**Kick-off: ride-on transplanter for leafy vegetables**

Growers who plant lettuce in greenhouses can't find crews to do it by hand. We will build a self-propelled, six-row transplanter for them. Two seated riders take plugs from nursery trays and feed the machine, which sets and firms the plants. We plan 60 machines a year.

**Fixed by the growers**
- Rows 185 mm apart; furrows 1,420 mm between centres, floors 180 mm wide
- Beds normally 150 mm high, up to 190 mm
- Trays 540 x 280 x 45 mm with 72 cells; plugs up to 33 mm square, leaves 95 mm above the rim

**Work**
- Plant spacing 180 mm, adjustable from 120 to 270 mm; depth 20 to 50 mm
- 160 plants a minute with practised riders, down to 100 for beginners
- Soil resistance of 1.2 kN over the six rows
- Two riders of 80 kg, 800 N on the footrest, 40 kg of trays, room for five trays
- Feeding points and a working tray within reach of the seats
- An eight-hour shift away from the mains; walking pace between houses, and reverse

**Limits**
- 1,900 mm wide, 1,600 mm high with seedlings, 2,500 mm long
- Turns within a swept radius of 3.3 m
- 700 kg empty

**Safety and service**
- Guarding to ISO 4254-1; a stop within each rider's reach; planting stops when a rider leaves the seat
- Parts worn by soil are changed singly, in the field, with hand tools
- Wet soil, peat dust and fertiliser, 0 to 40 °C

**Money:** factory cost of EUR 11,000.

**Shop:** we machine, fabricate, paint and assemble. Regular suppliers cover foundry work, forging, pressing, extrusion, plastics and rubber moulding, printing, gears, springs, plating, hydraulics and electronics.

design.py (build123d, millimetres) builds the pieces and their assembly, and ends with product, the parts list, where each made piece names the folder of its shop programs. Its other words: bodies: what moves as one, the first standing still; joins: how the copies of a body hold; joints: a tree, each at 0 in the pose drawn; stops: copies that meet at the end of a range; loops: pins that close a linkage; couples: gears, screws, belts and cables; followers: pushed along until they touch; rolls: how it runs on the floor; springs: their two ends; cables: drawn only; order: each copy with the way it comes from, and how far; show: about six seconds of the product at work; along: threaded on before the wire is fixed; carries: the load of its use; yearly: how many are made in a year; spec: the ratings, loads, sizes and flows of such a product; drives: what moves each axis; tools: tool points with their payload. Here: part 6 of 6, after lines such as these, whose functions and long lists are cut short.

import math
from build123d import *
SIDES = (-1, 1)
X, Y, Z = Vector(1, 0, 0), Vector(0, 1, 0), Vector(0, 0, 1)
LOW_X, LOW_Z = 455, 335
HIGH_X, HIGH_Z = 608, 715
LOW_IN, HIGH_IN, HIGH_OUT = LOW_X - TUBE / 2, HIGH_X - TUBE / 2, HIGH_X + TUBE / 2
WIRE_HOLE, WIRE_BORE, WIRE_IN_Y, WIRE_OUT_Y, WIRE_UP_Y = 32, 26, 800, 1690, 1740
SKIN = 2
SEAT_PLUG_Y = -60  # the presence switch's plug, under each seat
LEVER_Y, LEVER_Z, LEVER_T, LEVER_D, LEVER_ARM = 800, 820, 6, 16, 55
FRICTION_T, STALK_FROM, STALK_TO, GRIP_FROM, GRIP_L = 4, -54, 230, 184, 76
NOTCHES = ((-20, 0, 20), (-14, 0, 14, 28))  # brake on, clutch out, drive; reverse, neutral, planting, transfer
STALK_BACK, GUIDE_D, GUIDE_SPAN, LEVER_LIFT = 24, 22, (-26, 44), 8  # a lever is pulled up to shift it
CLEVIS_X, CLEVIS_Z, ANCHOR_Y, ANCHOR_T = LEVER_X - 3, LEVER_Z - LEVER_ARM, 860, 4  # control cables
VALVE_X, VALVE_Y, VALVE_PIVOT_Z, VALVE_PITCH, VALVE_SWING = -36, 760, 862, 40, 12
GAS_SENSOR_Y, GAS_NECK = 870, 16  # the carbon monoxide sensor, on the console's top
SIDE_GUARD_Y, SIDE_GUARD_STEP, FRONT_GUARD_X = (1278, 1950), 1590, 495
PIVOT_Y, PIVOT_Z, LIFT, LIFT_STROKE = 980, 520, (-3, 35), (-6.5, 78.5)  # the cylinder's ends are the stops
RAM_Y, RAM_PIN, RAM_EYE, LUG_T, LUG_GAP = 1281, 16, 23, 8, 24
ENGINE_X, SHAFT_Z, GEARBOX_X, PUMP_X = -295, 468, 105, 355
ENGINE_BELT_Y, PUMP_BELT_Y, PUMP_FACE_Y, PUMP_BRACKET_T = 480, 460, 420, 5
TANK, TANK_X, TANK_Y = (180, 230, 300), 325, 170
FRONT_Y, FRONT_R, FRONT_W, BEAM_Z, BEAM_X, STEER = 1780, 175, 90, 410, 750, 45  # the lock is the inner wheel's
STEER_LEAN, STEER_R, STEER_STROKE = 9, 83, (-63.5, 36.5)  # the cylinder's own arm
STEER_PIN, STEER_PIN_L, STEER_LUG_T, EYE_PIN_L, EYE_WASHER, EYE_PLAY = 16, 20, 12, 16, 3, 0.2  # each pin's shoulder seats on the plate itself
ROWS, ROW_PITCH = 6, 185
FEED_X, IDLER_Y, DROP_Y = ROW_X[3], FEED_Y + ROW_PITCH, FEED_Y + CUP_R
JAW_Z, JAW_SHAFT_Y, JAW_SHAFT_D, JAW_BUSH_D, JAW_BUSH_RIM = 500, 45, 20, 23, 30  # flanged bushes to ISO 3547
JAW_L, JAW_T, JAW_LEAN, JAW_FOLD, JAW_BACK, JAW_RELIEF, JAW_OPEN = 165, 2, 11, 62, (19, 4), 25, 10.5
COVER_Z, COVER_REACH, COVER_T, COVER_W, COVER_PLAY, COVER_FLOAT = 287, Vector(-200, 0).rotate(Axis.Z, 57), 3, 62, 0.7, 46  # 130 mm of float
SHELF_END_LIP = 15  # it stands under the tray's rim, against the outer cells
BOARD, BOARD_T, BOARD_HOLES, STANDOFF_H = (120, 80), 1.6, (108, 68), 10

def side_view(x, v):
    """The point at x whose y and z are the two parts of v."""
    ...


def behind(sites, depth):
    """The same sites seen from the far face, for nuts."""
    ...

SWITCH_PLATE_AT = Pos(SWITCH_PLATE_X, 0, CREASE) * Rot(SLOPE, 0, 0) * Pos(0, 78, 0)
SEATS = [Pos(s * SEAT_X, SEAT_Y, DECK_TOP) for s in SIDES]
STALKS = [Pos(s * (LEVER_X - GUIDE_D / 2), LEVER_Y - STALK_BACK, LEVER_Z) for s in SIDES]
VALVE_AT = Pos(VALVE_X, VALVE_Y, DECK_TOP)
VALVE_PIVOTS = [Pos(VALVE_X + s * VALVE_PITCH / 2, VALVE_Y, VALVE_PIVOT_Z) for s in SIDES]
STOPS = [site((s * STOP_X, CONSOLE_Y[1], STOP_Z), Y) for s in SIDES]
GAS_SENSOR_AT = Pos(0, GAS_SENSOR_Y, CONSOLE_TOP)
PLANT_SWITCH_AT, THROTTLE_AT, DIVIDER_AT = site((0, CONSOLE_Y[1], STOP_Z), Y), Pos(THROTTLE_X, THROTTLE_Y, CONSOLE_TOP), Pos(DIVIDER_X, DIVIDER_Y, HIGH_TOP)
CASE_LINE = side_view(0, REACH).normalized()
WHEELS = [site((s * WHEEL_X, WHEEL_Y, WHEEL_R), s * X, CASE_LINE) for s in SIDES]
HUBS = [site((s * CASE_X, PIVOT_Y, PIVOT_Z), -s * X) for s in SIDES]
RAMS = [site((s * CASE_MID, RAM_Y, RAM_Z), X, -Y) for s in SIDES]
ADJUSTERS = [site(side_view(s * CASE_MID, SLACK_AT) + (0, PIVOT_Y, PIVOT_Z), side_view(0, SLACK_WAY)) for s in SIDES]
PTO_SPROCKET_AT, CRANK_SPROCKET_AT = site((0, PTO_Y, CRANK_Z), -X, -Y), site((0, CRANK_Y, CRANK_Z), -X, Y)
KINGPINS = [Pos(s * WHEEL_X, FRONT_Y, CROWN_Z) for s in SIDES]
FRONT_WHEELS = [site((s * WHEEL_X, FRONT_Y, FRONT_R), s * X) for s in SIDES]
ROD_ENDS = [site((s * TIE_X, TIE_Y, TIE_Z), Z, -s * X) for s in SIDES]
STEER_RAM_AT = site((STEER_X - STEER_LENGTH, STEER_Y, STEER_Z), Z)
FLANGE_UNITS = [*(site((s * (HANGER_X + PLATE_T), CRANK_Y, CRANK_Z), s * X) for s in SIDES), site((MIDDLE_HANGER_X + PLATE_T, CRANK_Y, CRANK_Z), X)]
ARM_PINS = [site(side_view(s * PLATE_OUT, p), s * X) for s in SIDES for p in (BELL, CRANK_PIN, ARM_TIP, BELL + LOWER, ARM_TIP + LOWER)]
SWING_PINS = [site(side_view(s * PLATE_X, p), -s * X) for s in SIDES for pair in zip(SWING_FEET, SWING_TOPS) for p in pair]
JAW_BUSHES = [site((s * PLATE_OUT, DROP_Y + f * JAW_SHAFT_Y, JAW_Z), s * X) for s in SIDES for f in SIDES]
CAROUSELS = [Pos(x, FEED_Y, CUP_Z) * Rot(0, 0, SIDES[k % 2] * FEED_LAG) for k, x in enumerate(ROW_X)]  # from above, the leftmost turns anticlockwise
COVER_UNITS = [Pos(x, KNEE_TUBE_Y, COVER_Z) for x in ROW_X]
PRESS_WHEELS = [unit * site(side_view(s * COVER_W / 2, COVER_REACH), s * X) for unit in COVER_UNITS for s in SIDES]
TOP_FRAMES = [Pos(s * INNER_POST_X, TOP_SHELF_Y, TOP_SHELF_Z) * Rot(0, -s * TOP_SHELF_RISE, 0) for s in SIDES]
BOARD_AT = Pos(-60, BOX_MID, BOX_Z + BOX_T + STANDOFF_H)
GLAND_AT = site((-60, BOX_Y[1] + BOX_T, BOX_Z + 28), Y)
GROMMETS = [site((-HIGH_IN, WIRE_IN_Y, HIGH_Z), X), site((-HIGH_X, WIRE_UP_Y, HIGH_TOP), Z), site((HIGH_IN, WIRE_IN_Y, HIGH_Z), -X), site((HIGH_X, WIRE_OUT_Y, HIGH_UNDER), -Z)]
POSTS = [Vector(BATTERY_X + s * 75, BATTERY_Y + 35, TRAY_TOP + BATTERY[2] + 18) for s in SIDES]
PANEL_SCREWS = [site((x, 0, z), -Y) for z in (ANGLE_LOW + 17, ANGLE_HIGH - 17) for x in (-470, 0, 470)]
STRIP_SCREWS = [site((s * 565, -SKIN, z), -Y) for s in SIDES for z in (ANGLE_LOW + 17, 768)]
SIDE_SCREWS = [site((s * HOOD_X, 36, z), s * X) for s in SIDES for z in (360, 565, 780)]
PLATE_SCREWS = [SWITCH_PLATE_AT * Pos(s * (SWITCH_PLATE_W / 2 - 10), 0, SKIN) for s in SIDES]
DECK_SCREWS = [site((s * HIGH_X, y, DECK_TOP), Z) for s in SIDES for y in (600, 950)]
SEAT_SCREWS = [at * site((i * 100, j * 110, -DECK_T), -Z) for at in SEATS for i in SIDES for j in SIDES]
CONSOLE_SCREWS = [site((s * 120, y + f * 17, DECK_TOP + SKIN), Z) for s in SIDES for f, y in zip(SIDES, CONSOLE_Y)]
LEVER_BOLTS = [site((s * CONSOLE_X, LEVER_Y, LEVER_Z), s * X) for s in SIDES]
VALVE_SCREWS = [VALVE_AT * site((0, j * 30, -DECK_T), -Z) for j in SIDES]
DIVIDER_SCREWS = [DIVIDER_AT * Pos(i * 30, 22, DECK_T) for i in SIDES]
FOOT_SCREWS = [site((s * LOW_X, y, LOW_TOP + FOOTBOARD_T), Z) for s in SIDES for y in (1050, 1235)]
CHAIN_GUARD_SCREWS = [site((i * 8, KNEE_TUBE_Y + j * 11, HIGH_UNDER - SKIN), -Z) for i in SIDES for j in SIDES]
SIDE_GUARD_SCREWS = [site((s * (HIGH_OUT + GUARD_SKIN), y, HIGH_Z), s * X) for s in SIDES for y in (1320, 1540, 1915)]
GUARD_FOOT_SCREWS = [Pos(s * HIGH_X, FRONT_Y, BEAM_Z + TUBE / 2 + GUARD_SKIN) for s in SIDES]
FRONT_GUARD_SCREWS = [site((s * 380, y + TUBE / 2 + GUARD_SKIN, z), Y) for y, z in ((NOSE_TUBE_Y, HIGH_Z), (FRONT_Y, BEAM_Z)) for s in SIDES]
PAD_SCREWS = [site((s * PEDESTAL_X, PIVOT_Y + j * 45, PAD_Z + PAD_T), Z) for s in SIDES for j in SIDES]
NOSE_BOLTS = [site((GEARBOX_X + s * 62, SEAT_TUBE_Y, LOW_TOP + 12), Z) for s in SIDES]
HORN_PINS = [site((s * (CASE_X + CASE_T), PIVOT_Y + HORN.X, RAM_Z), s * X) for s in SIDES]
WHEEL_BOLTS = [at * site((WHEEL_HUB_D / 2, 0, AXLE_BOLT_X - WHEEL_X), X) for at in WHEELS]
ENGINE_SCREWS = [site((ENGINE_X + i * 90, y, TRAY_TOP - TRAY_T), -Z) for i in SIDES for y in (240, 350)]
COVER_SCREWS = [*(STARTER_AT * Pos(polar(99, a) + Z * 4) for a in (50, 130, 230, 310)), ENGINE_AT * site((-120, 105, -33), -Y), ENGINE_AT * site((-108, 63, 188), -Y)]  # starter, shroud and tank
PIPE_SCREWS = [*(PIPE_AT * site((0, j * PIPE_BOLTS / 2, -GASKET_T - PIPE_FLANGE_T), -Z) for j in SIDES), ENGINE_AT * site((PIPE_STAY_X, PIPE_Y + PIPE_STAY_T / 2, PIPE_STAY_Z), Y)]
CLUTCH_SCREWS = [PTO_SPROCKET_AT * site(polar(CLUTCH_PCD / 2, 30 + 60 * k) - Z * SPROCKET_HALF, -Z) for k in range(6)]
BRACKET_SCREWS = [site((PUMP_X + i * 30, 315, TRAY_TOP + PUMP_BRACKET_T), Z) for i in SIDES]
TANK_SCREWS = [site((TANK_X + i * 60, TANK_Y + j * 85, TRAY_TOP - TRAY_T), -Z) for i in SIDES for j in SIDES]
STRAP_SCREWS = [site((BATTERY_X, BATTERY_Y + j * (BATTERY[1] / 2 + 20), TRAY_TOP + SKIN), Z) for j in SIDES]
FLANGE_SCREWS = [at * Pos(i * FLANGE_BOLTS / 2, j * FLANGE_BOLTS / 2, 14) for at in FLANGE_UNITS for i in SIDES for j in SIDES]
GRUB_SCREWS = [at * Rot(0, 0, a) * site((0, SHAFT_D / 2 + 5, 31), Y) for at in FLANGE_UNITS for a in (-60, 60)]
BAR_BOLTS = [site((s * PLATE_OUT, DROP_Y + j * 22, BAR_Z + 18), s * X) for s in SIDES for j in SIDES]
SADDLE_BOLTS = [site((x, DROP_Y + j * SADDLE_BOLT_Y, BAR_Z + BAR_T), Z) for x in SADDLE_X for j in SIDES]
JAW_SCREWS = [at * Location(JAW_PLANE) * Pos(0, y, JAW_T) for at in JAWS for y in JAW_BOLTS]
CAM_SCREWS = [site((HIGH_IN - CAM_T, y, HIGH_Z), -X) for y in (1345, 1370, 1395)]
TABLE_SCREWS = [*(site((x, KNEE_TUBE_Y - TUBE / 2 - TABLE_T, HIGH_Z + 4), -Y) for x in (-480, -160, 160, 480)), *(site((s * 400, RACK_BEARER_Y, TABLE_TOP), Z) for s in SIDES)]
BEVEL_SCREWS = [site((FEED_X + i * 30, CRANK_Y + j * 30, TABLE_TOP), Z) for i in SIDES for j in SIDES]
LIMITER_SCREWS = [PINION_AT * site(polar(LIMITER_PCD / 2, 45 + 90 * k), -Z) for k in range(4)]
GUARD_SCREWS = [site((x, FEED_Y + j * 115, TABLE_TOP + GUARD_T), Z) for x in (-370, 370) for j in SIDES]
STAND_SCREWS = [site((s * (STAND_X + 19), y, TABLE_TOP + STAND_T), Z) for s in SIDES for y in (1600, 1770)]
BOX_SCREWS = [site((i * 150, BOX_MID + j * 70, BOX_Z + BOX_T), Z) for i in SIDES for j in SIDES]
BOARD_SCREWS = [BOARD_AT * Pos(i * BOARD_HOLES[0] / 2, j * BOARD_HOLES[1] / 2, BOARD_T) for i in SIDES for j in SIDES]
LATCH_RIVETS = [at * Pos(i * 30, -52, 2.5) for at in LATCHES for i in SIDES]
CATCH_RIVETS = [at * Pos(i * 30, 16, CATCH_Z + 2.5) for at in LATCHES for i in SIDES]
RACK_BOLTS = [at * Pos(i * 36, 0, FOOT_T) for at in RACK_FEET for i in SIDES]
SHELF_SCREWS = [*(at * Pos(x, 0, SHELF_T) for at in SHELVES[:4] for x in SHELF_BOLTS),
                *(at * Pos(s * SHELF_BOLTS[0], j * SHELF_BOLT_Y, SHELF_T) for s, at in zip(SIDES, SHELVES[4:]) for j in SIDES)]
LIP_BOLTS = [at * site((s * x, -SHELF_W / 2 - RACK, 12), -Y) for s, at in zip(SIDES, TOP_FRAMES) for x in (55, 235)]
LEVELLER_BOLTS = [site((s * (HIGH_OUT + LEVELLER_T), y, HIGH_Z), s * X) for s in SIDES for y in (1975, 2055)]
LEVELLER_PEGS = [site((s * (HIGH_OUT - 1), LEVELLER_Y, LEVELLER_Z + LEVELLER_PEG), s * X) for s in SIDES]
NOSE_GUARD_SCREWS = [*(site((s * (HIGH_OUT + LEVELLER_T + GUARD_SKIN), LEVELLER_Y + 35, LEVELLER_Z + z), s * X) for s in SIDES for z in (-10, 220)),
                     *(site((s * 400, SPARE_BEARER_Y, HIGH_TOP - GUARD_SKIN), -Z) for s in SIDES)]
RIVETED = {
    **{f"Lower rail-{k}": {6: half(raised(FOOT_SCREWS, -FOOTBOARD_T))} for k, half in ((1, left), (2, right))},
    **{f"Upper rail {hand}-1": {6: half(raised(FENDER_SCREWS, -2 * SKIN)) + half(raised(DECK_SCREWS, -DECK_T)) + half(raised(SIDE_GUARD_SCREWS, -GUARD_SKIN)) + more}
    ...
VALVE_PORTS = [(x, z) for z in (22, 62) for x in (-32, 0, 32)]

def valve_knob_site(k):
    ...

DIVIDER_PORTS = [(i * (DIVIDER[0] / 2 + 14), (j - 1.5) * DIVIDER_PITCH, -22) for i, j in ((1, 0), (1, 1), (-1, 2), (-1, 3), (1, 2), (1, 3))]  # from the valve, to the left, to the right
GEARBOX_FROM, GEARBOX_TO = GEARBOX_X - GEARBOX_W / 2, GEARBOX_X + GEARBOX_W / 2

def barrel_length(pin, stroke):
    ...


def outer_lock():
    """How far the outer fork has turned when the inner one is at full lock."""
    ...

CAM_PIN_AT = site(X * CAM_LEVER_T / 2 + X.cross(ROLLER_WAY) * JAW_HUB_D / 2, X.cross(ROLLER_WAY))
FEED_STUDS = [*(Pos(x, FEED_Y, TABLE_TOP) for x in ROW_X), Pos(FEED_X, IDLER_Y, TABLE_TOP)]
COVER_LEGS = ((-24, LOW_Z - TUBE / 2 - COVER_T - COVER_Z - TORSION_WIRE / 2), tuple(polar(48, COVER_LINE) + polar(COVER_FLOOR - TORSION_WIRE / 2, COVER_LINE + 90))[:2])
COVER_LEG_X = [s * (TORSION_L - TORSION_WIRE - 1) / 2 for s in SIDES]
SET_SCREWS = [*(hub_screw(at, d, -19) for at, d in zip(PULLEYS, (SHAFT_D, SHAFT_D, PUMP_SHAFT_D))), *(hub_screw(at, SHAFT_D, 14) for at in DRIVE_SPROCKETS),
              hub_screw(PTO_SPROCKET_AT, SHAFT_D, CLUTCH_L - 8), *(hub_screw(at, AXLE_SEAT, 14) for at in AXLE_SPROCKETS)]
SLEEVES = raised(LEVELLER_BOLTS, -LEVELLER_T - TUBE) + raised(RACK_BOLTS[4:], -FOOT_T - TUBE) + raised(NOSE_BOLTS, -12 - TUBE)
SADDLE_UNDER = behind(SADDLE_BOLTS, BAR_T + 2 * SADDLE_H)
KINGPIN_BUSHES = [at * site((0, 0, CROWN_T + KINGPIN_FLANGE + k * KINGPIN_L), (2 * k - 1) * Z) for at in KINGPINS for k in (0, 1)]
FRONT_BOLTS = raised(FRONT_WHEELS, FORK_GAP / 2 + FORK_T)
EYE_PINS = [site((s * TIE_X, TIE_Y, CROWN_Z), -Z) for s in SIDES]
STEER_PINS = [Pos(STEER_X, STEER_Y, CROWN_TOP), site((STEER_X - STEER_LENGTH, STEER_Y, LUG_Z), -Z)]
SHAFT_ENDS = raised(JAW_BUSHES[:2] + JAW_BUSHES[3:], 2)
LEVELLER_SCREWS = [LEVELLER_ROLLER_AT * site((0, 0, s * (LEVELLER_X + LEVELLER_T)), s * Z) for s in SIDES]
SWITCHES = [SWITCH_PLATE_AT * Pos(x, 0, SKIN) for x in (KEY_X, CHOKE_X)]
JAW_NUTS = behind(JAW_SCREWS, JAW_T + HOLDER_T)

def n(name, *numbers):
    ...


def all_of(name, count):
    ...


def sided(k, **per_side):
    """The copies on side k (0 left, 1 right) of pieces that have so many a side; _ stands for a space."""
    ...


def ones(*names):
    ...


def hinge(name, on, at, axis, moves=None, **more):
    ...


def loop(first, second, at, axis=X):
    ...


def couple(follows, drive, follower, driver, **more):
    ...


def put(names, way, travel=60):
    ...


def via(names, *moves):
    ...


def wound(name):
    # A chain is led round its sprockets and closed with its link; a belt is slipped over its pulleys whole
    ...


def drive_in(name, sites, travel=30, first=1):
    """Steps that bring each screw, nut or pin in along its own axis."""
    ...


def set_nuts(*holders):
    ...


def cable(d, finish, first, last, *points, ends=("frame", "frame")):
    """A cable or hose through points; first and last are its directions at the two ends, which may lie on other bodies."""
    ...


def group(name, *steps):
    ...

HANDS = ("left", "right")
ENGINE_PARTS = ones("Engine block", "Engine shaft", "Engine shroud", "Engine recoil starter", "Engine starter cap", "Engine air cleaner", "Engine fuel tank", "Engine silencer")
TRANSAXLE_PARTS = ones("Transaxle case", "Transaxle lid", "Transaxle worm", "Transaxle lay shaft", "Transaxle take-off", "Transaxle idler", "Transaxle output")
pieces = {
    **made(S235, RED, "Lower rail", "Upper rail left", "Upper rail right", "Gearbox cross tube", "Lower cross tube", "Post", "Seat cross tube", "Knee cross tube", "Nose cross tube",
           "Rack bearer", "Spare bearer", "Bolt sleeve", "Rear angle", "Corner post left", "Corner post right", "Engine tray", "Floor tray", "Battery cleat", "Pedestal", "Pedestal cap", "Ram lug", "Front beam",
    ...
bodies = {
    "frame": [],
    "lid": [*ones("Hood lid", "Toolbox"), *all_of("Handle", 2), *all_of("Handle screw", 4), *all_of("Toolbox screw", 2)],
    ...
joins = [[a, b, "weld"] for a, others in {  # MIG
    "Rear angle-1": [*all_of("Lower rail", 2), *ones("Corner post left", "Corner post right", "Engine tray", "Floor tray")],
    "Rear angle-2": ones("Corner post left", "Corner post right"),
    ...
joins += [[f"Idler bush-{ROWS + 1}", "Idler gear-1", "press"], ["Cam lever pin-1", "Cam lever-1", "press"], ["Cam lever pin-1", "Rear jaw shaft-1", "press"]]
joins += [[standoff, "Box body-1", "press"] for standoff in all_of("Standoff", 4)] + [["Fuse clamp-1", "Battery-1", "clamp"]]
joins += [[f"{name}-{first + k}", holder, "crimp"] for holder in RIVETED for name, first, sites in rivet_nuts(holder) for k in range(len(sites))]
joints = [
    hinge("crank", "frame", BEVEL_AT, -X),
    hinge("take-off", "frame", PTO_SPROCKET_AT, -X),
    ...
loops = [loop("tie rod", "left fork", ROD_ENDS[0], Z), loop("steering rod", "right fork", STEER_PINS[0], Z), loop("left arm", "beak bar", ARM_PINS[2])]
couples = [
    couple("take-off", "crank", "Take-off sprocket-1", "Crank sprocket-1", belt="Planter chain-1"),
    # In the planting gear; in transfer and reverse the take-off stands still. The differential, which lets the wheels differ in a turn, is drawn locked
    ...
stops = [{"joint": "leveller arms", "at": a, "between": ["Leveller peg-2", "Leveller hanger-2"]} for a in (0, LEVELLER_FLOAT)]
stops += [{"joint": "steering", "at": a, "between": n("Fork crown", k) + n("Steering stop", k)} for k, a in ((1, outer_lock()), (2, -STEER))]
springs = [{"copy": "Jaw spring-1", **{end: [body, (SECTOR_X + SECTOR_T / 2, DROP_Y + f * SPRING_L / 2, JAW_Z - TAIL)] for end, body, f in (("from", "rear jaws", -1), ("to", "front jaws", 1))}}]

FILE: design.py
for k, (s, hand) in enumerate(zip(SIDES, HANDS)):
    one = lambda *names: [f"{name}-{k + 1}" for name in names]
    control, valve = ("clutch", "gear")[k], ("Lift lever", "Steering lever")[k]
    lever, stalk, swing = f"{control} lever", f"{control} stalk", [NOTCHES[k][0], NOTCHES[k][-1]]
    bodies |= {
        f"{hand} case": [*one("Pivot hub", "Case inner plate", "Case outer plate", "Case band", "Drive chain", "Horn pin", "Horn nut", "Weld nut", "Chain adjuster", "Adjuster nut", "Grease nipple"),
                         *sided(k, Pivot_bush=2, Bearing_housing=2, Axle_bearing_outer_ring=2, Axle_seal=2, Hub_screw=6, Housing_screw=8, Case_screw=5, Horn_sleeve=2, Dowel_boss=2, Case_dowel=2)],
        f"{hand} wheel": [*one("Axle", "Axle shim", "Axle sprocket", "Rear wheel", "Rear tyre", "Wheel bolt", "Wheel nut"), *sided(k, Axle_key=2, Axle_bearing_inner_ring=2), f"Set screw-{7 + k}"],
        f"{hand} cylinder": one("Lift cylinder"),
        f"{hand} rod": one("Lift rod"),
        f"{hand} fork": [*one("Fork crown", "Kingpin", "Kingpin washer", "Kingpin screw", "Front bearings", "Front axle bolt", "Front axle nut", "Eye pin"), *sided(k, Fork_leg=2), *ones("Steering pin", "Eye washer") * k],
        f"{hand} front wheel": one("Front rim", "Front tyre"),
        **{f"{hand} swing {j + 1}": [f"Swing link-{2 * k + j + 1}", *sided(2 * k + j, Swing_bush=2)] for j in (0, 1)},
        f"{hand} bell": [*one("Bell plate"), *n("Swing pin", 4 * k + 2, 4 * k + 4), *n("Arm pin", 5 * k + 1, 5 * k + 4)],
        f"{hand} arm": [*one("Lift arm"), *sided(k, Arm_bush=5)[:3]],
        f"{hand} link": [*one("Level link"), *sided(k, Arm_bush=5)[3:]],
        lever: one("Lever plate", "Lever guide"),
        stalk: one("Lever stalk", "Lock pin", "Stalk washer", "Stalk screw", "Lever grip"),
        valve.lower(): [f"{valve}-1", *one("Valve knob")],
    }
    joins += [[*one(a, b), "weld"] for a, b in (("Pedestal", "Pedestal cap"), ("Case band", "Case outer plate"), ("Kingpin", "Fork crown"), ("Weld nut", "Case band"), ("Lever guide", "Lever plate"), ("Cable anchor", "Console side"), ("Rack foot", "Outer rack post"),
                                                ("Outer rack post", "Lower shelf arm"), ("Inner rack post", "Top shelf bearer"), ("Top shelf bearer", "Top shelf arm"))]
    joins += [[f"Rack foot-{k + 3}", *one("Inner rack post"), "weld"], *([f"Fender {hand}-1", c, "weld"] for c in one("Fender cheek", "Fender skirt", "Fender stay")), *([*one("Fork crown"), c, "weld"] for c in sided(k, Fork_leg=2))]
    joins += [[boss, c, "weld"] for boss in sided(k, Dowel_boss=2) for c in one("Case outer plate", "Case band")] + [[*one("Fender stay", "Fender cheek"), "weld"]]
    joins += [[a, b, "press"] for seats, pressed in (
        (one("Pivot hub") * 2, sided(k, Pivot_bush=2)), (sided(k, Bearing_housing=2), sided(k, Axle_seal=2)), (one("Axle") * 2, sided(k, Axle_bearing_inner_ring=2)),
        (one("Kingpin housing") * 2, sided(k, Kingpin_bush=2)), (one("Lift arm") * 3 + one("Level link") * 2, sided(k, Arm_bush=5)), (sorted(sided(k, Swing_link=2) * 2), sided(k, Swing_bush=4)),
        (one("End plate") * 2, sided(k, Jaw_bush=2)), ([*one("Lever stalk"), f"{valve}-1"], one("Lever grip", "Valve knob")),
        (one("Case inner plate") * 2, sided(k, Case_dowel=2)), (one("Lever stalk"), one("Lock pin")),
        ([*one("Crank"), "Crankshaft-1"], one("Crank pin") * 2), ([("Crank sprocket-1", "Bevel input-1")[k], "Crankshaft-1"], [("Shear pin-1", "Bevel pin-1")[k]] * 2)) for a, b in zip(pressed, seats)]
    joints += [
        hinge(f"{hand} lift", "frame", HUBS[k], X, f"{hand} case", range=list(LIFT)),
        hinge(f"{hand} wheel", f"{hand} case", WHEELS[k], -X),
        hinge(f"{hand} cylinder", "frame", RAMS[k], X),
        {"name": f"{hand} rod", "type": "slide", "on": f"{hand} cylinder", "moves": f"{hand} rod", "at": tuple(RAMS[k].position), "axis": tuple(-Y), "range": list(LIFT_STROKE)},
        hinge("steering", "frame", KINGPINS[k], Z, "right fork", range=[-STEER, outer_lock()]) if k else hinge("left fork", "frame", KINGPINS[k], Z),
        hinge(f"{hand} front wheel", f"{hand} fork", FRONT_WHEELS[k], -X),
        *[hinge(f"{hand} swing {j + 1}", "frame", SWING_PINS[4 * k + 2 * j], X) for j in (0, 1)],
        hinge(f"{hand} bell", f"{hand} swing 1", SWING_PINS[4 * k + 1], X),
        hinge(f"{hand} arm", f"{hand} bell", ARM_PINS[5 * k], X),
        hinge(f"{hand} link", f"{hand} bell", ARM_PINS[5 * k + 3], X),
        hinge(lever, "frame", LEVER_BOLTS[k], -X, range=swing, after={stalk: LEVER_LIFT}, holds_by=[*one("Lock pin"), f"{control.title()} quadrant-1"]),
        {"name": stalk, "type": "slide", "on": lever, "moves": stalk, "at": tuple(STALKS[k].position), "axis": tuple(Z), "range": [0, LEVER_LIFT]},
        hinge(valve.lower(), "frame", VALVE_PIVOTS[k], -X, range=[-VALVE_SWING, VALVE_SWING], holds_by=["Control valve-1", f"{valve}-1"]),  # it springs back to the middle
    ]
    loops += [loop(f"{hand} rod", f"{hand} case", HORN_PINS[k]), loop(f"{hand} swing 2", f"{hand} bell", SWING_PINS[4 * k + 3]),
              loop(f"{hand} arm", "crank", ARM_PINS[5 * k + 1]), loop(f"{hand} link", "beak bar", ARM_PINS[5 * k + 4])]
    couples += [couple(f"{hand} wheel", "output", *one("Axle sprocket", "Drive sprocket"), belt=f"Drive chain-{k + 1}")]
    stops += [{"joint": joint, "at": a, "between": meet} for joint, ends, meet in (
        (lever, swing, [*one("Lever stalk"), "Console-1"]), (stalk, (0, LEVER_LIFT), one("Lock pin", "Lever plate")), (valve.lower(), (-VALVE_SWING, VALVE_SWING), [f"{valve}-1", "Console-1"])) for a in ends]
    springs += [{"copy": f"Lever spring-{k + 1}", "from": [stalk, tuple(STALKS[k].position + Z * STALK_FROM)], "to": [lever, tuple(STALKS[k].position + Z * GUIDE_SPAN[0])]}]

joints += [
    hinge("tie rod", "right fork", ROD_ENDS[1], Z),
    hinge("beak bar", "right arm", ARM_PINS[7], X),
    hinge("rear jaws", "beak bar", JAW_BUSHES[2], -X, range=[0, JAW_OPEN + 1.5]),
    hinge("front jaws", "beak bar", JAW_BUSHES[3], -X),
]
for k in range(ROWS):
    row = k + 1
    bodies |= {f"carousel {row}": sided(k, Carousel=1, Carousel_gear=1, Idler_bush=1), f"covering arm {row}": sided(k, Covering_arm=1, Covering_wheel_pin=2, Covering_wheel_nut=2),
               **{f"covering wheel {2 * k + j}": n("Covering wheel", 2 * k + j) for j in (1, 2)}}
    joins += [[*sided(k, Idler_bush=1, Carousel_gear=1), "press"], [*sided(k, Carousel=1, Carousel_gear=1), "rests"]]
    joints += [hinge(f"carousel {row}", "frame", CAROUSELS[k], Z), hinge(f"covering arm {row}", "frame", COVER_UNITS[k], -X, range=[0, COVER_FLOAT]),
               *[hinge(f"covering wheel {2 * k + j + 1}", f"covering arm {row}", PRESS_WHEELS[2 * k + j], -X) for j in (0, 1)]]
    stops += [{"joint": f"covering arm {row}", "at": a, "between": [f"Covering arm-{row}", f"Covering bracket-{row}"]} for a in (0, COVER_FLOAT)]
    springs += [{"copy": f"Covering spring-{row}", **{end: [body, tuple(COVER_UNITS[k].position + side_view(x, Vector(tip)))]
                                                      for end, body, x, tip in zip(("from", "to"), ("frame", f"covering arm {row}"), COVER_LEG_X, COVER_LEGS)}}]

order = [
    # The frame is welded in its jig, reamed for the kingpins and coated; then its rivet nuts, grommets and bushes go in
    put(n("Rear angle"), Z), put(all_of("Lower rail", 2), Z), put(["Gearbox cross tube-1", *all_of("Lower cross tube", 3)], Z), put(ones("Engine tray", "Floor tray"), Z), put(all_of("Battery cleat", 2), Z),
    put(all_of("Covering bracket", ROWS), -Z), put(all_of("Pedestal", 2) + all_of("Post", 4), Z), put(all_of("Pedestal cap", 2), Z), put(n("Cam stay"), X),
    put(ones("Corner post left", "Corner post right"), Z, 520), put(n("Rear angle", 2), Z), put(ones("Seat cross tube", "Knee cross tube"), Z), put(all_of("Ram lug", 4), -Z),
    put(ones("Upper rail left", "Upper rail right"), Z, 130), put(ones("Nose cross tube", "Rack bearer", "Spare bearer"), Z), *drive_in("Bolt sleeve", SLEEVES, 60),
    put(n("Toe plate"), Y), put(all_of("Crank hanger", 3), -Z), put(n("Front beam"), -Z), put(all_of("Kingpin housing", 2), Z, 90), put(all_of("Swing bracket", 2), Y), put(n("Steering lug"), -Y), put(all_of("Steering stop", 2), -Z),
    *set_nuts(*[holder for holder in RIVETED if holder not in ones("Pump bracket", "Deck", "Feed table", "Box stand")]), *drive_in("Grommet", GROMMETS, 15), *drive_in("Kingpin bush", KINGPIN_BUSHES),
    # Footboard and transaxle
    via(n("Footboard"), Z * 28, X * 1200), *drive_in("Footboard screw", FOOT_SCREWS),
    via(TRANSAXLE_PARTS, Z * 15, Y * 145, Z * 420), *drive_in("Pad screw", PAD_SCREWS), *drive_in("Nose bolt", NOSE_BOLTS, 80), put(all_of("Nose nut", 2), -Z, 20),
]
for k, (s, hand) in enumerate(zip(SIDES, HANDS)):
    one, out, inner, outer = lambda *names: [f"{name}-{k + 1}" for name in names], s * X, 2 * k + 1, 2 * k + 2
    seal = lambda j, way: [put(n("Bearing housing", j), way), put(n("Axle seal", j), way, 15)]
    bearing = lambda j, way, travel: put([f"Axle bearing outer ring-{j}", f"Axle bearing inner ring-{j}"], way, travel)
    order += [
        group(f"{hand} inner housing", *seal(inner, -out)), group(f"{hand} outer housing", *seal(outer, out)),
        group(f"{hand} arm plate", put(one("Pivot hub"), out), put(n("Pivot bush", inner), out, 30), put(n("Pivot bush", outer), -out, 30), put(one("Case inner plate"), out, 20),
              put(sided(k, Hub_screw=6), -out, 90), put([f"@{hand} inner housing"], -out, 20), put(sided(2 * k, Housing_screw=4), -out, 40), put(sided(k, Case_dowel=2), out, 15)),
        put([f"@{hand} arm plate"], out, 160), put(one("Pivot nut"), out),
        put(one("Drive sprocket"), out, 40), *drive_in("Set screw", SET_SCREWS[3 + k:4 + k], 15, 4 + k),
        # The bearings are pressed on by their inner rings, on a bench; the housings slide over them
        group(f"{hand} axle", put(one("Axle"), out), put(n("Axle key", inner), CASE_LINE, 15), put(n("Axle key", outer), -CASE_LINE, 15), put(one("Axle sprocket"), out, 320),
              *drive_in("Set screw", SET_SCREWS[6 + k:7 + k], 15, 7 + k), bearing(inner, -out, 40), put(one("Axle shim"), out, 260), bearing(outer, out, 260)),
        put([f"@{hand} axle"], out, 50), wound(*one("Drive chain")),
        group(f"{hand} case cover", put(one("Case outer plate"), out), put(one("Case band"), -out), put(sided(k, Dowel_boss=2), -out), put(one("Weld nut"), ADJUSTERS[k]),
              put(one("Chain adjuster"), -ADJUSTERS[k].z_axis.direction, 50), put(one("Adjuster nut"), ADJUSTERS[k], 40), put(one("Grease nipple"), out, 15)),
        put([f"@{hand} case cover"], out, 320), put(sided(k, Case_screw=5), out, 80), put([f"@{hand} outer housing"], out, 260), put(sided(2 * k + 1, Housing_screw=4), out, 40),
        via(one("Lift cylinder", "Lift rod"), Y * -45, Z * 200), put(sided(k, Horn_sleeve=2), Y, 60), put(one("Horn pin"), out, 90), put(one("Horn nut"), -out, 15),
        put(one("Ram pin"), out, 62), put(one("Ram nut"), -out, 25),
        # Front fork
        group(f"{hand} fork", put(one("Fork crown"), Z), put(one("Kingpin"), Z), put(sided(k, Fork_leg=2), -Z)),
        put([f"@{hand} fork"], -Z, 120), put(one("Kingpin washer"), Z), put(one("Kingpin screw"), Z, 30),
    ]
order += [
    group("tie rod", put(n("Tie rod"), Z), put(n("Rod end nut", 1), -X), put(n("Rod end nut", 2), X), put(n("Rod end", 1), -X), put(n("Rod end", 2), X)),
    put(ones("Steering cylinder", "Steering rod"), -Y, 100), put(["@tie rod"], -Y), put(all_of("Eye washer", 2), -Y, 120), *drive_in("Steering pin", STEER_PINS, 40), *drive_in("Eye pin", EYE_PINS),
    *[put(sided(k, Front_rim=1, Front_tyre=1, Front_bearings=1), -Z, 220) for k in (0, 1)], *drive_in("Front axle bolt", FRONT_BOLTS, 170), *drive_in("Front axle nut", behind(FRONT_BOLTS, 0), 35),
    # Engine, pump, belts, tank and battery
    put(n("Shaft key", 2), X, 15), put(n("Input pulley"), -Y, 70), put(n("Set screw", 2), -Z, 20),
    group("engine", put(ENGINE_PARTS, Z), *drive_in("Engine cover screw", COVER_SCREWS), put(n("Shaft key", 1), X, 15), put(n("Engine pulley"), Y, 45), put(n("Set screw", 1), -Z, 40)),
    via(["@engine"], Z * 5, Y * 12, Z * 500), *drive_in("Engine washer", ENGINE_SCREWS), *drive_in("Engine screw", ENGINE_SCREWS),
    group("exhaust", put(n("Exhaust pipe"), Z), put(n("Exhaust flange"), Z), put(n("Exhaust stay"), X)), put(["@exhaust"], -X, 320), put(n("Exhaust gasket"), -X, 160), *drive_in("Exhaust screw", PIPE_SCREWS),
    group("pump", put(n("Pump bracket"), Z), *set_nuts("Pump bracket-1"), put(ones("Pump", "Pump shaft"), -Y, 55), put(all_of("Pump screw", 2), -Y, 100), put(n("Pump key"), X, 15), put(n("Pump pulley"), Y, 45), put(n("Set screw", 3), -Z, 20)),
    put(["@pump"], Z, 500), *drive_in("Pump bracket washer", BRACKET_SCREWS), *drive_in("Pump bracket screw", BRACKET_SCREWS), wound("Engine belt-1"), wound("Pump belt-1"),
    put(ones("Oil tank", "Battery"), Z, 500), *drive_in("Tank screw", TANK_SCREWS), put(n("Battery strap"), Z, 220), *drive_in("Strap screw", STRAP_SCREWS), put(n("Fuse clamp"), Z),
    # Feed table and crankshaft
    via(all_of("Chain guard", 2), Z * -1, Y * 1100), *drive_in("Chain guard screw", CHAIN_GUARD_SCREWS), put(n("Jaw cam"), Y, 60), *drive_in("Cam screw", CAM_SCREWS), put(n("Stay screw"), X, 30),
    *[put(sided(k, Flange_unit_housing=1, Flange_unit_inner_ring=1), at, 160) for k, at in enumerate(FLANGE_UNITS)], *drive_in("Flange unit screw", FLANGE_SCREWS[:8]), via(sided(2, Flange_unit_screw=4), X * 60, Y * 450),
    via(n("Chain tensioner"), Z * -180, Y * 500), via(all_of("Tensioner screw", 2), Z * -230, Y * 500),
    group("table", put(n("Feed table"), Z), put(all_of("Drop tube", ROWS), -Z), *set_nuts("Feed table-1"), put(ones("Bevel case", "Bevel input", "Bevel output"), -Z, 90), *drive_in("Bevel screw", BEVEL_SCREWS)),
    put(["@table"], Z, 240), *drive_in("Table screw", TABLE_SCREWS),
    put(n("Crank sprocket"), Y, 200), put(n("Crankshaft"), X, 1200), *drive_in("Grub screw", GRUB_SCREWS, 25), put(ones("Shear pin", "Bevel pin"), -Z, 45), put(n("Crank", 1), -X), put(n("Crank", 2), X), put(all_of("Crank pin", 2), -Y, 55),
    group("parking clutch", put(ones("Parking clutch", "Parking pawl"), Z), put(n("Take-off sprocket"), X), *drive_in("Clutch screw", CLUTCH_SCREWS)),
    put(n("Clutch stay stud"), -X, 30), put(n("Clutch stay"), -X, 30), put(n("Clutch key"), -Y, 15), put(["@parking clutch"], -X, 130), *drive_in("Set screw", SET_SCREWS[5:6], 20, 6),
    put(n("Clutch stay screw"), -X, 30), wound("Planter chain-1"),
    # The beak bar, on a bench
    *[group(f"{end} jaws", put(n(f"{end.title()} jaw shaft"), Z), put(n(f"{end.title()} sector"), X, 220), put(sided(k, Jaw_holder=ROWS), -Z), put(sided(k, Jaw=ROWS), JAW_SCREWS[-k]),
            put(sided(k, Jaw_bolt=2 * ROWS), JAW_SCREWS[-k], 40), put(sided(k, Jaw_nut=2 * ROWS), JAW_NUTS[-k], 20)) for k, end in enumerate(("rear", "front"))],
    *[group(f"{hand} end plate", put(sided(k, End_plate=1), Z), put(sided(k, Jaw_bush=2), s * X, 20)) for k, (s, hand) in enumerate(zip(SIDES, HANDS))],
    group("cam lever", put(n("Cam lever"), X), put(n("Cam follower"), X), put(n("Follower nut"), -X)),
    group("beaks", put(n("Beak bar"), Z), put(all_of("Hopper", ROWS), Z), put(["@left end plate"], -X), put(sided(0, Jaw_saddle=3), -Z),
          *[via([f"@{end} jaws"], X * 14, Z * -200) for end in ("rear", "front")], put(["@right end plate"], X),
          put(sided(1, Jaw_saddle=3), -Z), *drive_in("Saddle bolt", SADDLE_BOLTS, 70), *drive_in("Saddle washer", SADDLE_UNDER), *drive_in("Saddle nut", SADDLE_UNDER),
          *drive_in("Bar bolt", BAR_BOLTS), *[via(sided(k, Bar_nut=2), X * -13 * s, Z * 22, Y * 150) for k, s in enumerate(SIDES)], *drive_in("End washer", SHAFT_ENDS), *drive_in("End screw", SHAFT_ENDS),
          put(n("Cam lever washer", 1), X), put(n("Cam lever washer", 2), X), put(["@cam lever"], X), *drive_in("Cam lever pin", [CAM_PIN_AT], 40), put(n("Jaw spring"), -Z)),
    via(["@beaks"], Z * -60, Y * 30, Z * -400),
]
for k, (s, hand) in enumerate(zip(SIDES, HANDS)):
    out, bushes, pins, arm_pins = s * X, sided(k, Arm_bush=5), sided(k, Swing_pin=4), sided(k, Arm_pin=5)
    order += [
        *[group(f"{hand} swing {j}", put(n("Swing link", 2 * k + j + 1), Z), put(sided(2 * k + j, Swing_bush=2), out, 15)) for j in (0, 1)],
        group(f"{hand} arm", put(sided(k, Lift_arm=1), Z), put(bushes[:3], -out, 15), put(arm_pins[2:3], out, 28)), group(f"{hand} link", put(sided(k, Level_link=1), Z), put(bushes[3:], -out, 15)),
        *[put([f"@{hand} swing {j}"], -out, 30) for j in (0, 1)], put(sided(k, Bell_plate=1), out, 100), put(pins, -out, 28),
        via([f"@{hand} arm"], out * 16.5, Z * -70, out * 100), put([f"@{hand} link"], out, 100), put(arm_pins[:2] + arm_pins[3:], out, 28),
    ]
order += [
    # Carousels and covering wheels
    put(n("Slide sheet"), Z),
    *[step for k, gear_copy in enumerate([*all_of("Carousel gear", ROWS), "Idler gear-1"], 1) for step in (group(f"feed gear {k}", put([gear_copy], Z), put(n("Idler bush", k), -Z, 20)), put([f"@feed gear {k}"], Z))],
    *drive_in("Feed stud", FEED_STUDS, 60), put(all_of("Feed stud nut", ROWS + 1), -Z, 20), put(all_of("Carousel", ROWS), Z),
    group("pinion", put(n("Torque limiter"), Z), put(n("Feed pinion"), -Z), *drive_in("Limiter screw", LIMITER_SCREWS)), put(n("Limiter key"), -Y, 15), put(["@pinion"], Z), put(n("End washer", 4), Z), put(n("End screw", 4), Z),
    group("guard", put(n("Gear guard"), Z), put(n("Idler guard"), Z)), put(["@guard"], Z, 110), *drive_in("Guard screw", GUARD_SCREWS),
    *[step for k in range(ROWS) for step in (
        group(f"covering arm {k + 1}", put(n("Covering arm", k + 1), Z), *[step for j, s in zip((2 * k + 1, 2 * k + 2), SIDES) for step in (
            put(n("Covering wheel", j), s * X), put(n("Covering wheel pin", j), s * X), put(n("Covering wheel nut", j), -s * X, 15))], put(n("Covering spring", k + 1), Z)),
        put([f"@covering arm {k + 1}"], -Z, 80), put(n("Covering pin", k + 1), X, 90), put(n("Covering nut", k + 1), -X, 20))],
    # Deck, controls and seats
    *[group(f"{hand} lever", put(sided(k, Lever_plate=1), Z), put(sided(k, Lever_guide=1), -s * X), put(sided(k, Lever_stalk=1), Z, 110), put(sided(k, Lock_pin=1), s * X, 35),
            put(sided(k, Lever_spring=1), -Z, 40), put(sided(k, Stalk_washer=1), -Z), put(sided(k, Stalk_screw=1), -Z)) for k, (s, hand) in enumerate(zip(SIDES, HANDS))],
    group("console", put(n("Console"), Z), *[put(sided(k, Console_side=1), s * X) for k, s in enumerate(SIDES)], put(all_of("Cable anchor", 2), -Z), put(n("Clutch quadrant"), X), put(n("Gear quadrant"), -X),
          *drive_in("Stop button", STOPS), put(n("Planting switch"), Y), put(n("Panel nut", 3, 4, 5), -Y, 50), put(n("Throttle knob"), Z), put(n("Panel nut", 6), -Z, 50), put(n("Gas sensor"), Z), put(n("Gland nut", 2), -Z, 50),
          *[via([f"@{hand} lever"], X * -4 * s, Z * -320) for s, hand in zip(SIDES, HANDS)], put(all_of("Friction disc", 2), -Z, 110),
          *drive_in("Lever bolt", LEVER_BOLTS), *drive_in("Lever wave washer", behind(LEVER_BOLTS, 0)), *drive_in("Lever nut", behind(LEVER_BOLTS, 0)), put(all_of("Lever grip", 2), Z)),
    group("deck", put(n("Deck"), Z), *set_nuts("Deck-1"), put(n("Edge trim"), Z, 15), put(ones("Control valve", "Lift lever", "Steering lever"), Z), via(["@console"], Z * 5, (-36, 0, 160), Z * 150), *drive_in("Console screw", CONSOLE_SCREWS),
          *drive_in("Valve knob", [valve_knob_site(0), valve_knob_site(1)]), put(n("Flow divider"), -Z), *drive_in("Divider screw", DIVIDER_SCREWS), put(all_of("Seat", 2), Z), *drive_in("Seat screw", SEAT_SCREWS + VALVE_SCREWS)),
    put(["@deck"], Z, 100), *drive_in("Deck screw", DECK_SCREWS),
    # Control box
    group("stand", put(n("Box stand"), Z), *set_nuts("Box stand-1")), put(["@stand"], Z), *drive_in("Stand screw", STAND_SCREWS),
    group("box", put(n("Box body"), Z), put(all_of("Standoff", 4), -Z), put(n("Box rear wall"), -Y), put(n("Box front wall"), Y), put(n("Cable gland"), Y), put(n("Gland nut"), -Y, 15)),
    put(["@box"], Z), *drive_in("Box screw", BOX_SCREWS), put(n("Interlock board"), Z, 250), *drive_in("Board screw", BOARD_SCREWS), put(n("Box lid"), Z),
    *[put(sided(k, Latch=1, Latch_catch=1), f * Y) for k, f in enumerate(SIDES)], *drive_in("Latch rivet", LATCH_RIVETS + CATCH_RIVETS),  # riveted with the lid off; the toggles are drawn shut and fixed
    # Hood, fenders and wheels
    group("rear panel", put(n("Rear panel"), Z), put(n("Switch plate"), SWITCH_PLATE_AT), *drive_in("Switch plate screw", PLATE_SCREWS), *drive_in("Switch plate nut", behind(PLATE_SCREWS, 0), 12),
          put(ones("Key switch", "Choke knob"), SWITCH_PLATE_AT), *drive_in("Panel nut", behind(SWITCHES, 0), 50)),
    put(["@rear panel"], -Y, 140), *drive_in("Panel washer", PANEL_SCREWS), *drive_in("Panel screw", PANEL_SCREWS),
    *[put(n(f"Side panel {hand}"), s * X, 110) for s, hand in zip(SIDES, HANDS)], *drive_in("Strip washer", STRIP_SCREWS), *drive_in("Strip screw", STRIP_SCREWS), *drive_in("Side screw", SIDE_SCREWS),
    *[step for k, (s, hand) in enumerate(zip(SIDES, HANDS)) for step in (
        group(f"{hand} fender", put(sided(k, Fender_cheek=1), Z), put(sided(k, Fender_stay=1), Z, 130), put(n(f"Fender {hand}"), Z), put(sided(k, Fender_skirt=1), s * X), put(n("Handle", 3 + k), Z), put(sided(2 + k, Handle_screw=2), -Z, 20)),
        put([f"@{hand} fender"], s * X, 110), put(sided(k, Fender_screw=3), s * X, 20), put(sided(k, Fender_stay_bolt=2), Y, 25), via(sided(k, Fender_stay_nut=2), Y * -20, X * -70 * s, Z * 200),
        via(sided(k, Rear_wheel=1, Rear_tyre=1), s * X * 200), *drive_in("Wheel bolt", WHEEL_BOLTS[k:k + 1], 75, k + 1), *drive_in("Wheel nut", behind(WHEEL_BOLTS[k:k + 1], 0), 20, k + 1))],
    group("lid", put(n("Hood lid"), Z), put([*all_of("Handle", 2), "Toolbox-1"], Z), put(all_of("Handle screw", 4) + all_of("Toolbox screw", 2), -Z)), put(["@lid"], Z),
    # Side guards, each tilted over its kingpin, and racks
    *[{**put(n(f"Side guard {hand}"), s * X, 170), "turn": {"at": [0, SIDE_GUARD_Y[0], LOW_Z], "axis": tuple(X), "angle": 7}} for s, hand in zip(SIDES, HANDS)],
    *drive_in("Side guard screw", SIDE_GUARD_SCREWS + GUARD_FOOT_SCREWS),
    put(n("Shelf", 1, 2), Z), *drive_in("Spare shelf screw", SHELF_SCREWS[:4]),
    *[step for k, hand in enumerate(HANDS) for step in (
        group(f"{hand} lower rack", put(n("Rack foot", k + 1), Z), put(sided(k, Outer_rack_post=1), Z), put(sided(k, Lower_shelf_arm=1), Z), put(sided(k, Rack_sleeve=2), Z)), put([f"@{hand} lower rack"], Z),
        group(f"{hand} top rack", put(n("Rack foot", k + 3), Z), put(sided(k, Inner_rack_post=1), Z), put(sided(k, Top_shelf_bearer=1), Z), put(sided(k, Top_shelf_arm=1), -Y),
              put(sided(2 + k, Rack_sleeve=2), TOP_FRAMES[k]), put(sided(4 + k, Rack_sleeve=2), -Y)))],
    *drive_in("Rack screw", RACK_BOLTS[:4], 120), put(n("Shelf", 3, 4), Z), *drive_in("Shelf bolt", SHELF_SCREWS[4:8], 45), put(all_of("Shelf nut", 4), -Z, 15), *[put([f"@{hand} top rack"], Z) for hand in HANDS],
    *drive_in("Rack bolt", RACK_BOLTS[4:], 70), put(all_of("Rack nut", 4), -Z, 15), put(n("Shelf", 5, 6), Z), *drive_in("Shelf bolt", SHELF_SCREWS[8:] + LIP_BOLTS, 45, 5),
    *drive_in("Shelf nut", behind(SHELF_SCREWS[8:] + LIP_BOLTS, 0), 15, 5),
    # Front guard, levelling roller and the load
    put(n("Front guard"), Y, 100), *drive_in("Front guard screw", FRONT_GUARD_SCREWS),
    group("leveller", put(n("Leveller shaft"), Z), *[put(sided(k, Leveller_arm=1), s * X, 160) for k, s in enumerate(SIDES)], *[put(sided(k, Leveller_stop=1), s * X) for k, s in enumerate(SIDES)],
          put(ones("Leveller roller", "Leveller axle"), -Z), *drive_in("Leveller axle screw", LEVELLER_SCREWS), *drive_in("Leveller peg", LEVELLER_PEGS)),
    put(["@leveller"], Y, 320), *[put(sided(k, Leveller_hanger=1), s * X) for k, s in enumerate(SIDES)], *drive_in("Leveller bolt", LEVELLER_BOLTS, 75), *drive_in("Leveller nut", behind(LEVELLER_BOLTS, 0), 16),
    via(n("Nose guard"), Z * -1, Y * 300), *drive_in("Nose guard screw", NOSE_GUARD_SCREWS),
    *[step for k, s in enumerate((SIDES * 3)[1:], 1) for step in (group(f"tray {k}", put(n("Tray", k), Z), put(n("Seedlings", k), Z)), via([f"@tray {k}"], Z * (SHELF_END_LIP + 2 if k < 4 else 40), s * X * 560))],
]

# One 12 V rail. Source: the battery, 35 Ah and 300 A, charged by the engine's 10 A coil; minus is earthed on the engine block.
# Starter motor, 120 A: 25 mm2 straight from the battery, switched by its own solenoid.
# The thin plus lead leaves the post through a 15 A fuse.
# Ignition: the magneto needs no battery and the gas sensor only 0.1 A, so the engine can be pull-started on a weak one. The key (off) and either stop button (NO) earth it directly,
# which stops engine, pump and all drives; so does the driver's seat (NC when empty) in series with the gear selector's in-gear contact.
# So does the carbon monoxide sensor, fed through the key switch (run): its relay holds the contact open only while it has power and reads under 20 ppm.
# Interlock board, 6 A behind a 7.5 A fuse: fed through the key switch (run) by the ten-core harness, which forks under the deck.
# Parking clutch, 1 A: through relay K1, whose coil needs the planting switch, both seats (NO) and both stop buttons (NC). Without it the beaks stop at the top.
# Starter solenoid, 4 A: through relay K2, whose coil needs the key (start) and the neutral contact on the gear selector.
# Oil, 120 bar and 6 l/min: tank, pump, valve and back to the tank. One spool works the steering cylinder; the other works both lift cylinders,
# up and down, through the flow divider. The rider sets the planting depth with the lift lever, and the lock valves keep it.
HOSE, SHEATH, PLUS = "black rubber", "black plastic", "red plastic"
PORTS = [(VALVE_AT * Pos(x, 62, z)).position for x, z in VALVE_PORTS]

RAM_PORTS = [[(at * Pos(x, 33, 0)).position for x in (RAM_PIN + 26, barrel_length(RAM_PIN, LIFT_STROKE) - 30)] for at in RAMS]
SPLIT = [(DIVIDER_AT * Pos(port)).position for port in DIVIDER_PORTS]
STEER_PORTS = [(STEER_RAM_AT * Pos(x, -29.5, 0)).position for x in (STEER_PIN + 26, barrel_length(STEER_PIN, STEER_STROKE) - 30)]
KEY_BACK, CHOKE_BACK, THROTTLE_BACK, *STOP_BACKS = [(at * Pos(0, 0, -SKIN - 42)).position for at in (*SWITCHES, THROTTLE_AT, STOPS[0], PLANT_SWITCH_AT, STOPS[1])]
SEAT_PLUGS = [(at * Pos(0, SEAT_PLUG_Y, -12)).position for at in SEATS]
INTO_HOOD, FORK = -SWITCH_PLATE_AT.z_axis.direction, Vector(-260, WIRE_IN_Y - 10, 700)


def along_rail(s, entry, x, z):
    """The way in through the grommet of an upper rail at that height, and forward inside it, clear of its rivet nuts."""
    return [(s * (HIGH_IN - 50), WIRE_IN_Y - 10, entry), (s * HIGH_IN, WIRE_IN_Y - 2, entry), (s * x, WIRE_IN_Y + 42, (entry + z) / 2), (s * x, WIRE_IN_Y + 110, z), (s * x, WIRE_IN_Y + 200, z), (s * x, 1400, z), (s * x, 1490, z)]


def through_anchor(s):
    return [(s * (CLEVIS_X - x), ANCHOR_Y + y, CLEVIS_Z) for x, y in ((0, -20), (0, 0), (4, 22))]


def to_lift_cylinder(s, *outlets):
    """The two hoses from the flow divider to that side's cylinder: to its rod end, and to its base."""
    base, head = RAM_PORTS[s > 0]
    ways = ([(440, 971, 706), (482, 1008, 668), (492, 1046, 612), (502, 1076, 556), (527, 1113, 540), (551, 1143, 566)], [(425, 992, 703), (460, 1030, 668), (478, 1095, 618), (498, 1160, 562), (532, 1212, 552)])
    return [cable(12, HOSE, s * X, Z, outlet, *[outlet + X * x for x in (470, 590) if s > 0], *[(s * x, y, z) for x, y, z in way], port, ends=("frame", f"{HANDS[s > 0]} cylinder"))
            for outlet, way, port in zip(outlets, ways, (head, base))]


cables = [
    cable(16, HOSE, Y, -Z, (TANK_X + 24, TANK_Y + 131, 585), (TANK_X + 24, 346, 568), (PUMP_X - 16, PUMP_FACE_Y - 55, 526)),
    cable(12, HOSE, Z, -Y, (PUMP_X + 16, PUMP_FACE_Y - 55, 526), (378, 385, 590), (310, 440, 620), (20, 470, 625), (-68, 570, 650), (-68, 700, 662), (-68, 770, 665), (-68, 820, 668), (-68, 857, 682), (-68, 871, 717), (-68, 857, 752), PORTS[0]),
    cable(12, HOSE, Y, -Y, PORTS[1], (-36, 856, 752), (-36, 869, 719), (-36, 856, 686), (-36, 820, 672), (-36, 770, 669), (-36, 700, 668), (-30, 575, 665), (50, 495, 660), (220, 440, 655), (280, 375, 600), (TANK_X - 40, TANK_Y + 131, 585)),
    cable(12, HOSE, Y, -X, PORTS[3], (-72, 872, 794), (-98, 908, 748), (-150, 914, 719), SPLIT[0]),
    cable(12, HOSE, Y, -X, PORTS[4], (-40, 884, 798), (-68, 928, 756), (-130, 938, 720), SPLIT[1]),
    *to_lift_cylinder(-1, *SPLIT[2:4]), *to_lift_cylinder(1, *SPLIT[4:]),
    cable(10, HOSE, Y, Y, PORTS[2], (25, 868, 755), (85, 875, 728), (150, 865, 723), (300, 820, 712), *along_rail(1, 709.5, 603, 703), (602, 1590, 716), (602, WIRE_OUT_Y - 32, 719),
          (602.5, WIRE_OUT_Y, 689), (600, 1688, 560), (600, 1640, 478), (594, 1603, 416), (558, 1622, 386), STEER_PORTS[1], ends=("frame", "steering cylinder")),
    cable(10, HOSE, Y, Y, PORTS[5], (4, 874, 792), (42, 906, 752), (100, 905, 727), (160, 895, 724), (300, 840, 724), *along_rail(1, 720.5, 610, 716), (613, 1590, 721), (613.5, WIRE_OUT_Y - 32, 719),
          (613.5, WIRE_OUT_Y, 689), (616, 1684, 560), (618, 1645, 430), (590, 1600, 378), (510, 1602, 378), (450, 1626, 381), STEER_PORTS[0], ends=("frame", "steering cylinder")),
    cable(10, PLUS, Z, -X, POSTS[0] + Z * 6, (26, 190, 590), (-5, 205, 602), (-45, 235, 565), (-75, 260, 510), (ENGINE_X + 174, 265, SHAFT_Z + 30)),
    cable(10, SHEATH, Z, -X, POSTS[1], (178, 195, 584), (150, 228, 596), (60, 310, 540), (-90, 360, 435), (ENGINE_X + 115, 362, 420)),
    cable(11, SHEATH, -X, -Y, FORK, *along_rail(-1, 713, 610, 711), (-HIGH_X, 1630, 707), (-HIGH_X, WIRE_UP_Y - 34, 709), (-HIGH_X, WIRE_UP_Y + 1, 742), (-590, 1760, 795), (-500, 1790, 815), (-290, 1812, 820), (-170, 1860, 860), (-95, 1890, 915), (-63, 1855, 951),
          *[(GLAND_AT * Pos(0, 0, z)).position for z in (40, 20, 0, -14)], (GLAND_AT * Pos(0, 4, -38)).position, (BOARD_AT * Pos(0, BOARD[1] / 2, 8)).position),
    cable(7, SHEATH, INTO_HOOD, -X, KEY_BACK, (-270, 135, 805), (-150, 250, 810), (-95, 430, 740), (-110, 545, 665), (-160, 720, 680), FORK),
    *[cable(3, finish, Z, -X, post, post + (-15, 50, 55), (-20, 400, 640), (-115, 545, z), (-150, 730, z + 20), FORK)
      for post, finish, z in ((POSTS[0] + (0, 38, 6), PLUS, 655), (POSTS[1] + Y * 5, SHEATH, 649))],
    *[cable(3, finish, X, -X, start, (-85, start[1] + 40, 560), (-100, 440, 620), (x, 545, 660), (x - 40, 730, 685), FORK)
      for start, finish, x in (((ENGINE_X + 174, 300, SHAFT_Z + 30), "yellow plastic", -122), ((ENGINE_X + 115, 225, 548), SHEATH, -128))],
    cable(5, SHEATH, -Y, -X, STOP_BACKS[0], (-102, 895, 825), (-118, 866, 745), (-135, 848, 712), (-190, 810, 700), FORK),
    cable(5, SHEATH, -Z, -X, (GAS_SENSOR_AT * Pos(0, 0, -GAS_NECK)).position, (-25, 867, 852), (-70, 862, 838), (-106, 848, 802), (-112, 836, 735), (-132, 820, 708), (-190, 798, 700), FORK),
    *[cable(5, SHEATH, -Y, -X, back, (back.X - 18, y + 12, 838), (-70, y, 830), (-104, y - 14, 800), (-112, y - 28, 735), (-132, y - 44, 708), (-190, 804, 700), FORK) for back, y in zip(STOP_BACKS[1:], (882, 874))],
    cable(5, SHEATH, -Z, -X, SEAT_PLUGS[0], (-340, 742, 703), (-290, 748, 690), (-225, 746, 692), (-203, 768, 697), (-225, 790, 700), FORK),
    cable(5, SHEATH, -Z, -X, SEAT_PLUGS[1], (345, 741, 714), (322, 744, 709), (250, 752, 720), (190, 760, 724), (20, 765, 724), (-120, 777, 705), FORK),
    cable(5, SHEATH, Y, -X, (PTO_SPROCKET_AT * Pos(-22, -82, 62)).position, (-72, 915, 540), (-115, 918, 575), (-165, 865, 645), (-200, 803, 690), FORK),
    cable(5, SHEATH, X, -X, (GEARBOX_TO + 14, 775, 680), (220, 774, 685), (230, 772, 702), (220, 771, 719), (190, 770, 724), (20, 775, 724), (-120, 785, 705), FORK),
    # Control cables: throttle, choke, clutch and gear selector; their clevises and adjusting nuts aren't drawn
    cable(5, SHEATH, -Z, -X, THROTTLE_BACK, (98, 805, 810), (102, 836, 765), (96, 842, 730), (60, 815, 717), (10, 740, 714), (-70, 620, 680), (-140, 540, 668), (-128, 450, 620), (-122, 375, 558), (ENGINE_X + 115, 345, SHAFT_Z + 80)),
    cable(5, SHEATH, INTO_HOOD, -Z, CHOKE_BACK, (-410, 135, 795), (-475, 195, 740), (-485, 205, 650), (ENGINE_X - 190, 205, SHAFT_Z + 100)),
    cable(6, SHEATH, Y, X, (-CLEVIS_X, LEVER_Y, CLEVIS_Z), *through_anchor(-1), (-135, 897, 747), (-130, 894, 712), (-134, 860, 672), (-128, 780, 625), (-80, 690, 602), (GEARBOX_FROM - 14, 665, 600), ends=("clutch lever", "frame")),
    cable(6, SHEATH, Y, -X, (CLEVIS_X, LEVER_Y, CLEVIS_Z), *through_anchor(1), (134, 908, 760), (128, 932, 744), (142, 952, 726), (178, 950, 718), (222, 900, 706), (250, 825, 680), (236, 782, 658), (GEARBOX_TO + 14, 775, 655), ends=("gear lever", "frame")),
]

product = {
    "name": "Ride-on six-row vegetable transplanter",
    "yearly": 60,
    "pieces": pieces,
    "bodies": bodies,
    "joins": joins,
    "joints": joints,
    "loops": loops,
    "couples": couples,
    "followers": [{"joint": "rear jaws", "between": ["Cam follower-1", "Jaw cam-1"], "toward": -1}],
    "stops": stops,
    "springs": springs,
    "rolls": {"along": tuple(Y), "driven_by": "left wheel",
              "wheels": [[f"{hand} {joint}", f"{tyre}-{k + 1}"] for k, hand in enumerate(HANDS) for joint, tyre in (("wheel", "Rear tyre"), ("front wheel", "Front tyre"))]},
    "drives": [
        {"joint": "crank", "by": ["Engine block-1", "Engine shaft-1"], "rated": 120, "peak": 220, "speed": 180, "brake": True},  # the shear pin sets the peak; the wheels follow through the transaxle
        *[{"joint": f"{hand} lift", "by": sided(k, Lift_cylinder=1, Lift_rod=1), "rated": 1100, "peak": 1190, "speed": 8, "brake": True} for k, hand in enumerate(HANDS)],
        {"joint": "steering", "by": ["Steering cylinder-1", "Steering rod-1"], "rated": 140, "peak": 240, "speed": 40, "brake": True},
    ],
    "tools": [{"on": "Beak bar-1", "at": [0, DROP_Y, JAW_Z - 150], "payload_kg": 0.3}],
    "carries": [{"on": all_of("Seat", 2), "newtons": 1600}, {"on": all_of("Shelf", 6), "newtons": 400}, {"on": n("Footboard"), "newtons": 800}],
    "cables": cables,
    "order": order,
    "show": [
        {"move": {"clutch stalk": LEVER_LIFT, "gear stalk": LEVER_LIFT}, "seconds": 0.2},
        {"move": {"clutch lever": NOTCHES[0][2], "gear lever": NOTCHES[1][2]}, "seconds": 0.4},
        {"move": {"clutch stalk": 0, "gear stalk": 0}, "seconds": 0.2},
        {"move": {"crank": 720}, "seconds": 4, "steady": True},
        {"move": {"lift lever": -10, "left lift": 20, "right lift": 20}, "seconds": 1},
        {"move": {"steering lever": 10, "steering": -40}, "seconds": 1},
        {"move": {"lift lever": 0, "steering lever": 0, "left lift": 0, "right lift": 0, "steering": 0}, "seconds": 1},
    ],
    "spec": {"grams": 558000, "volts": 12,
             "loads": [{"on": "Beak bar-1", "newtons": 1200, "way": tuple(Z)}]},  # the soil, on six beaks
}
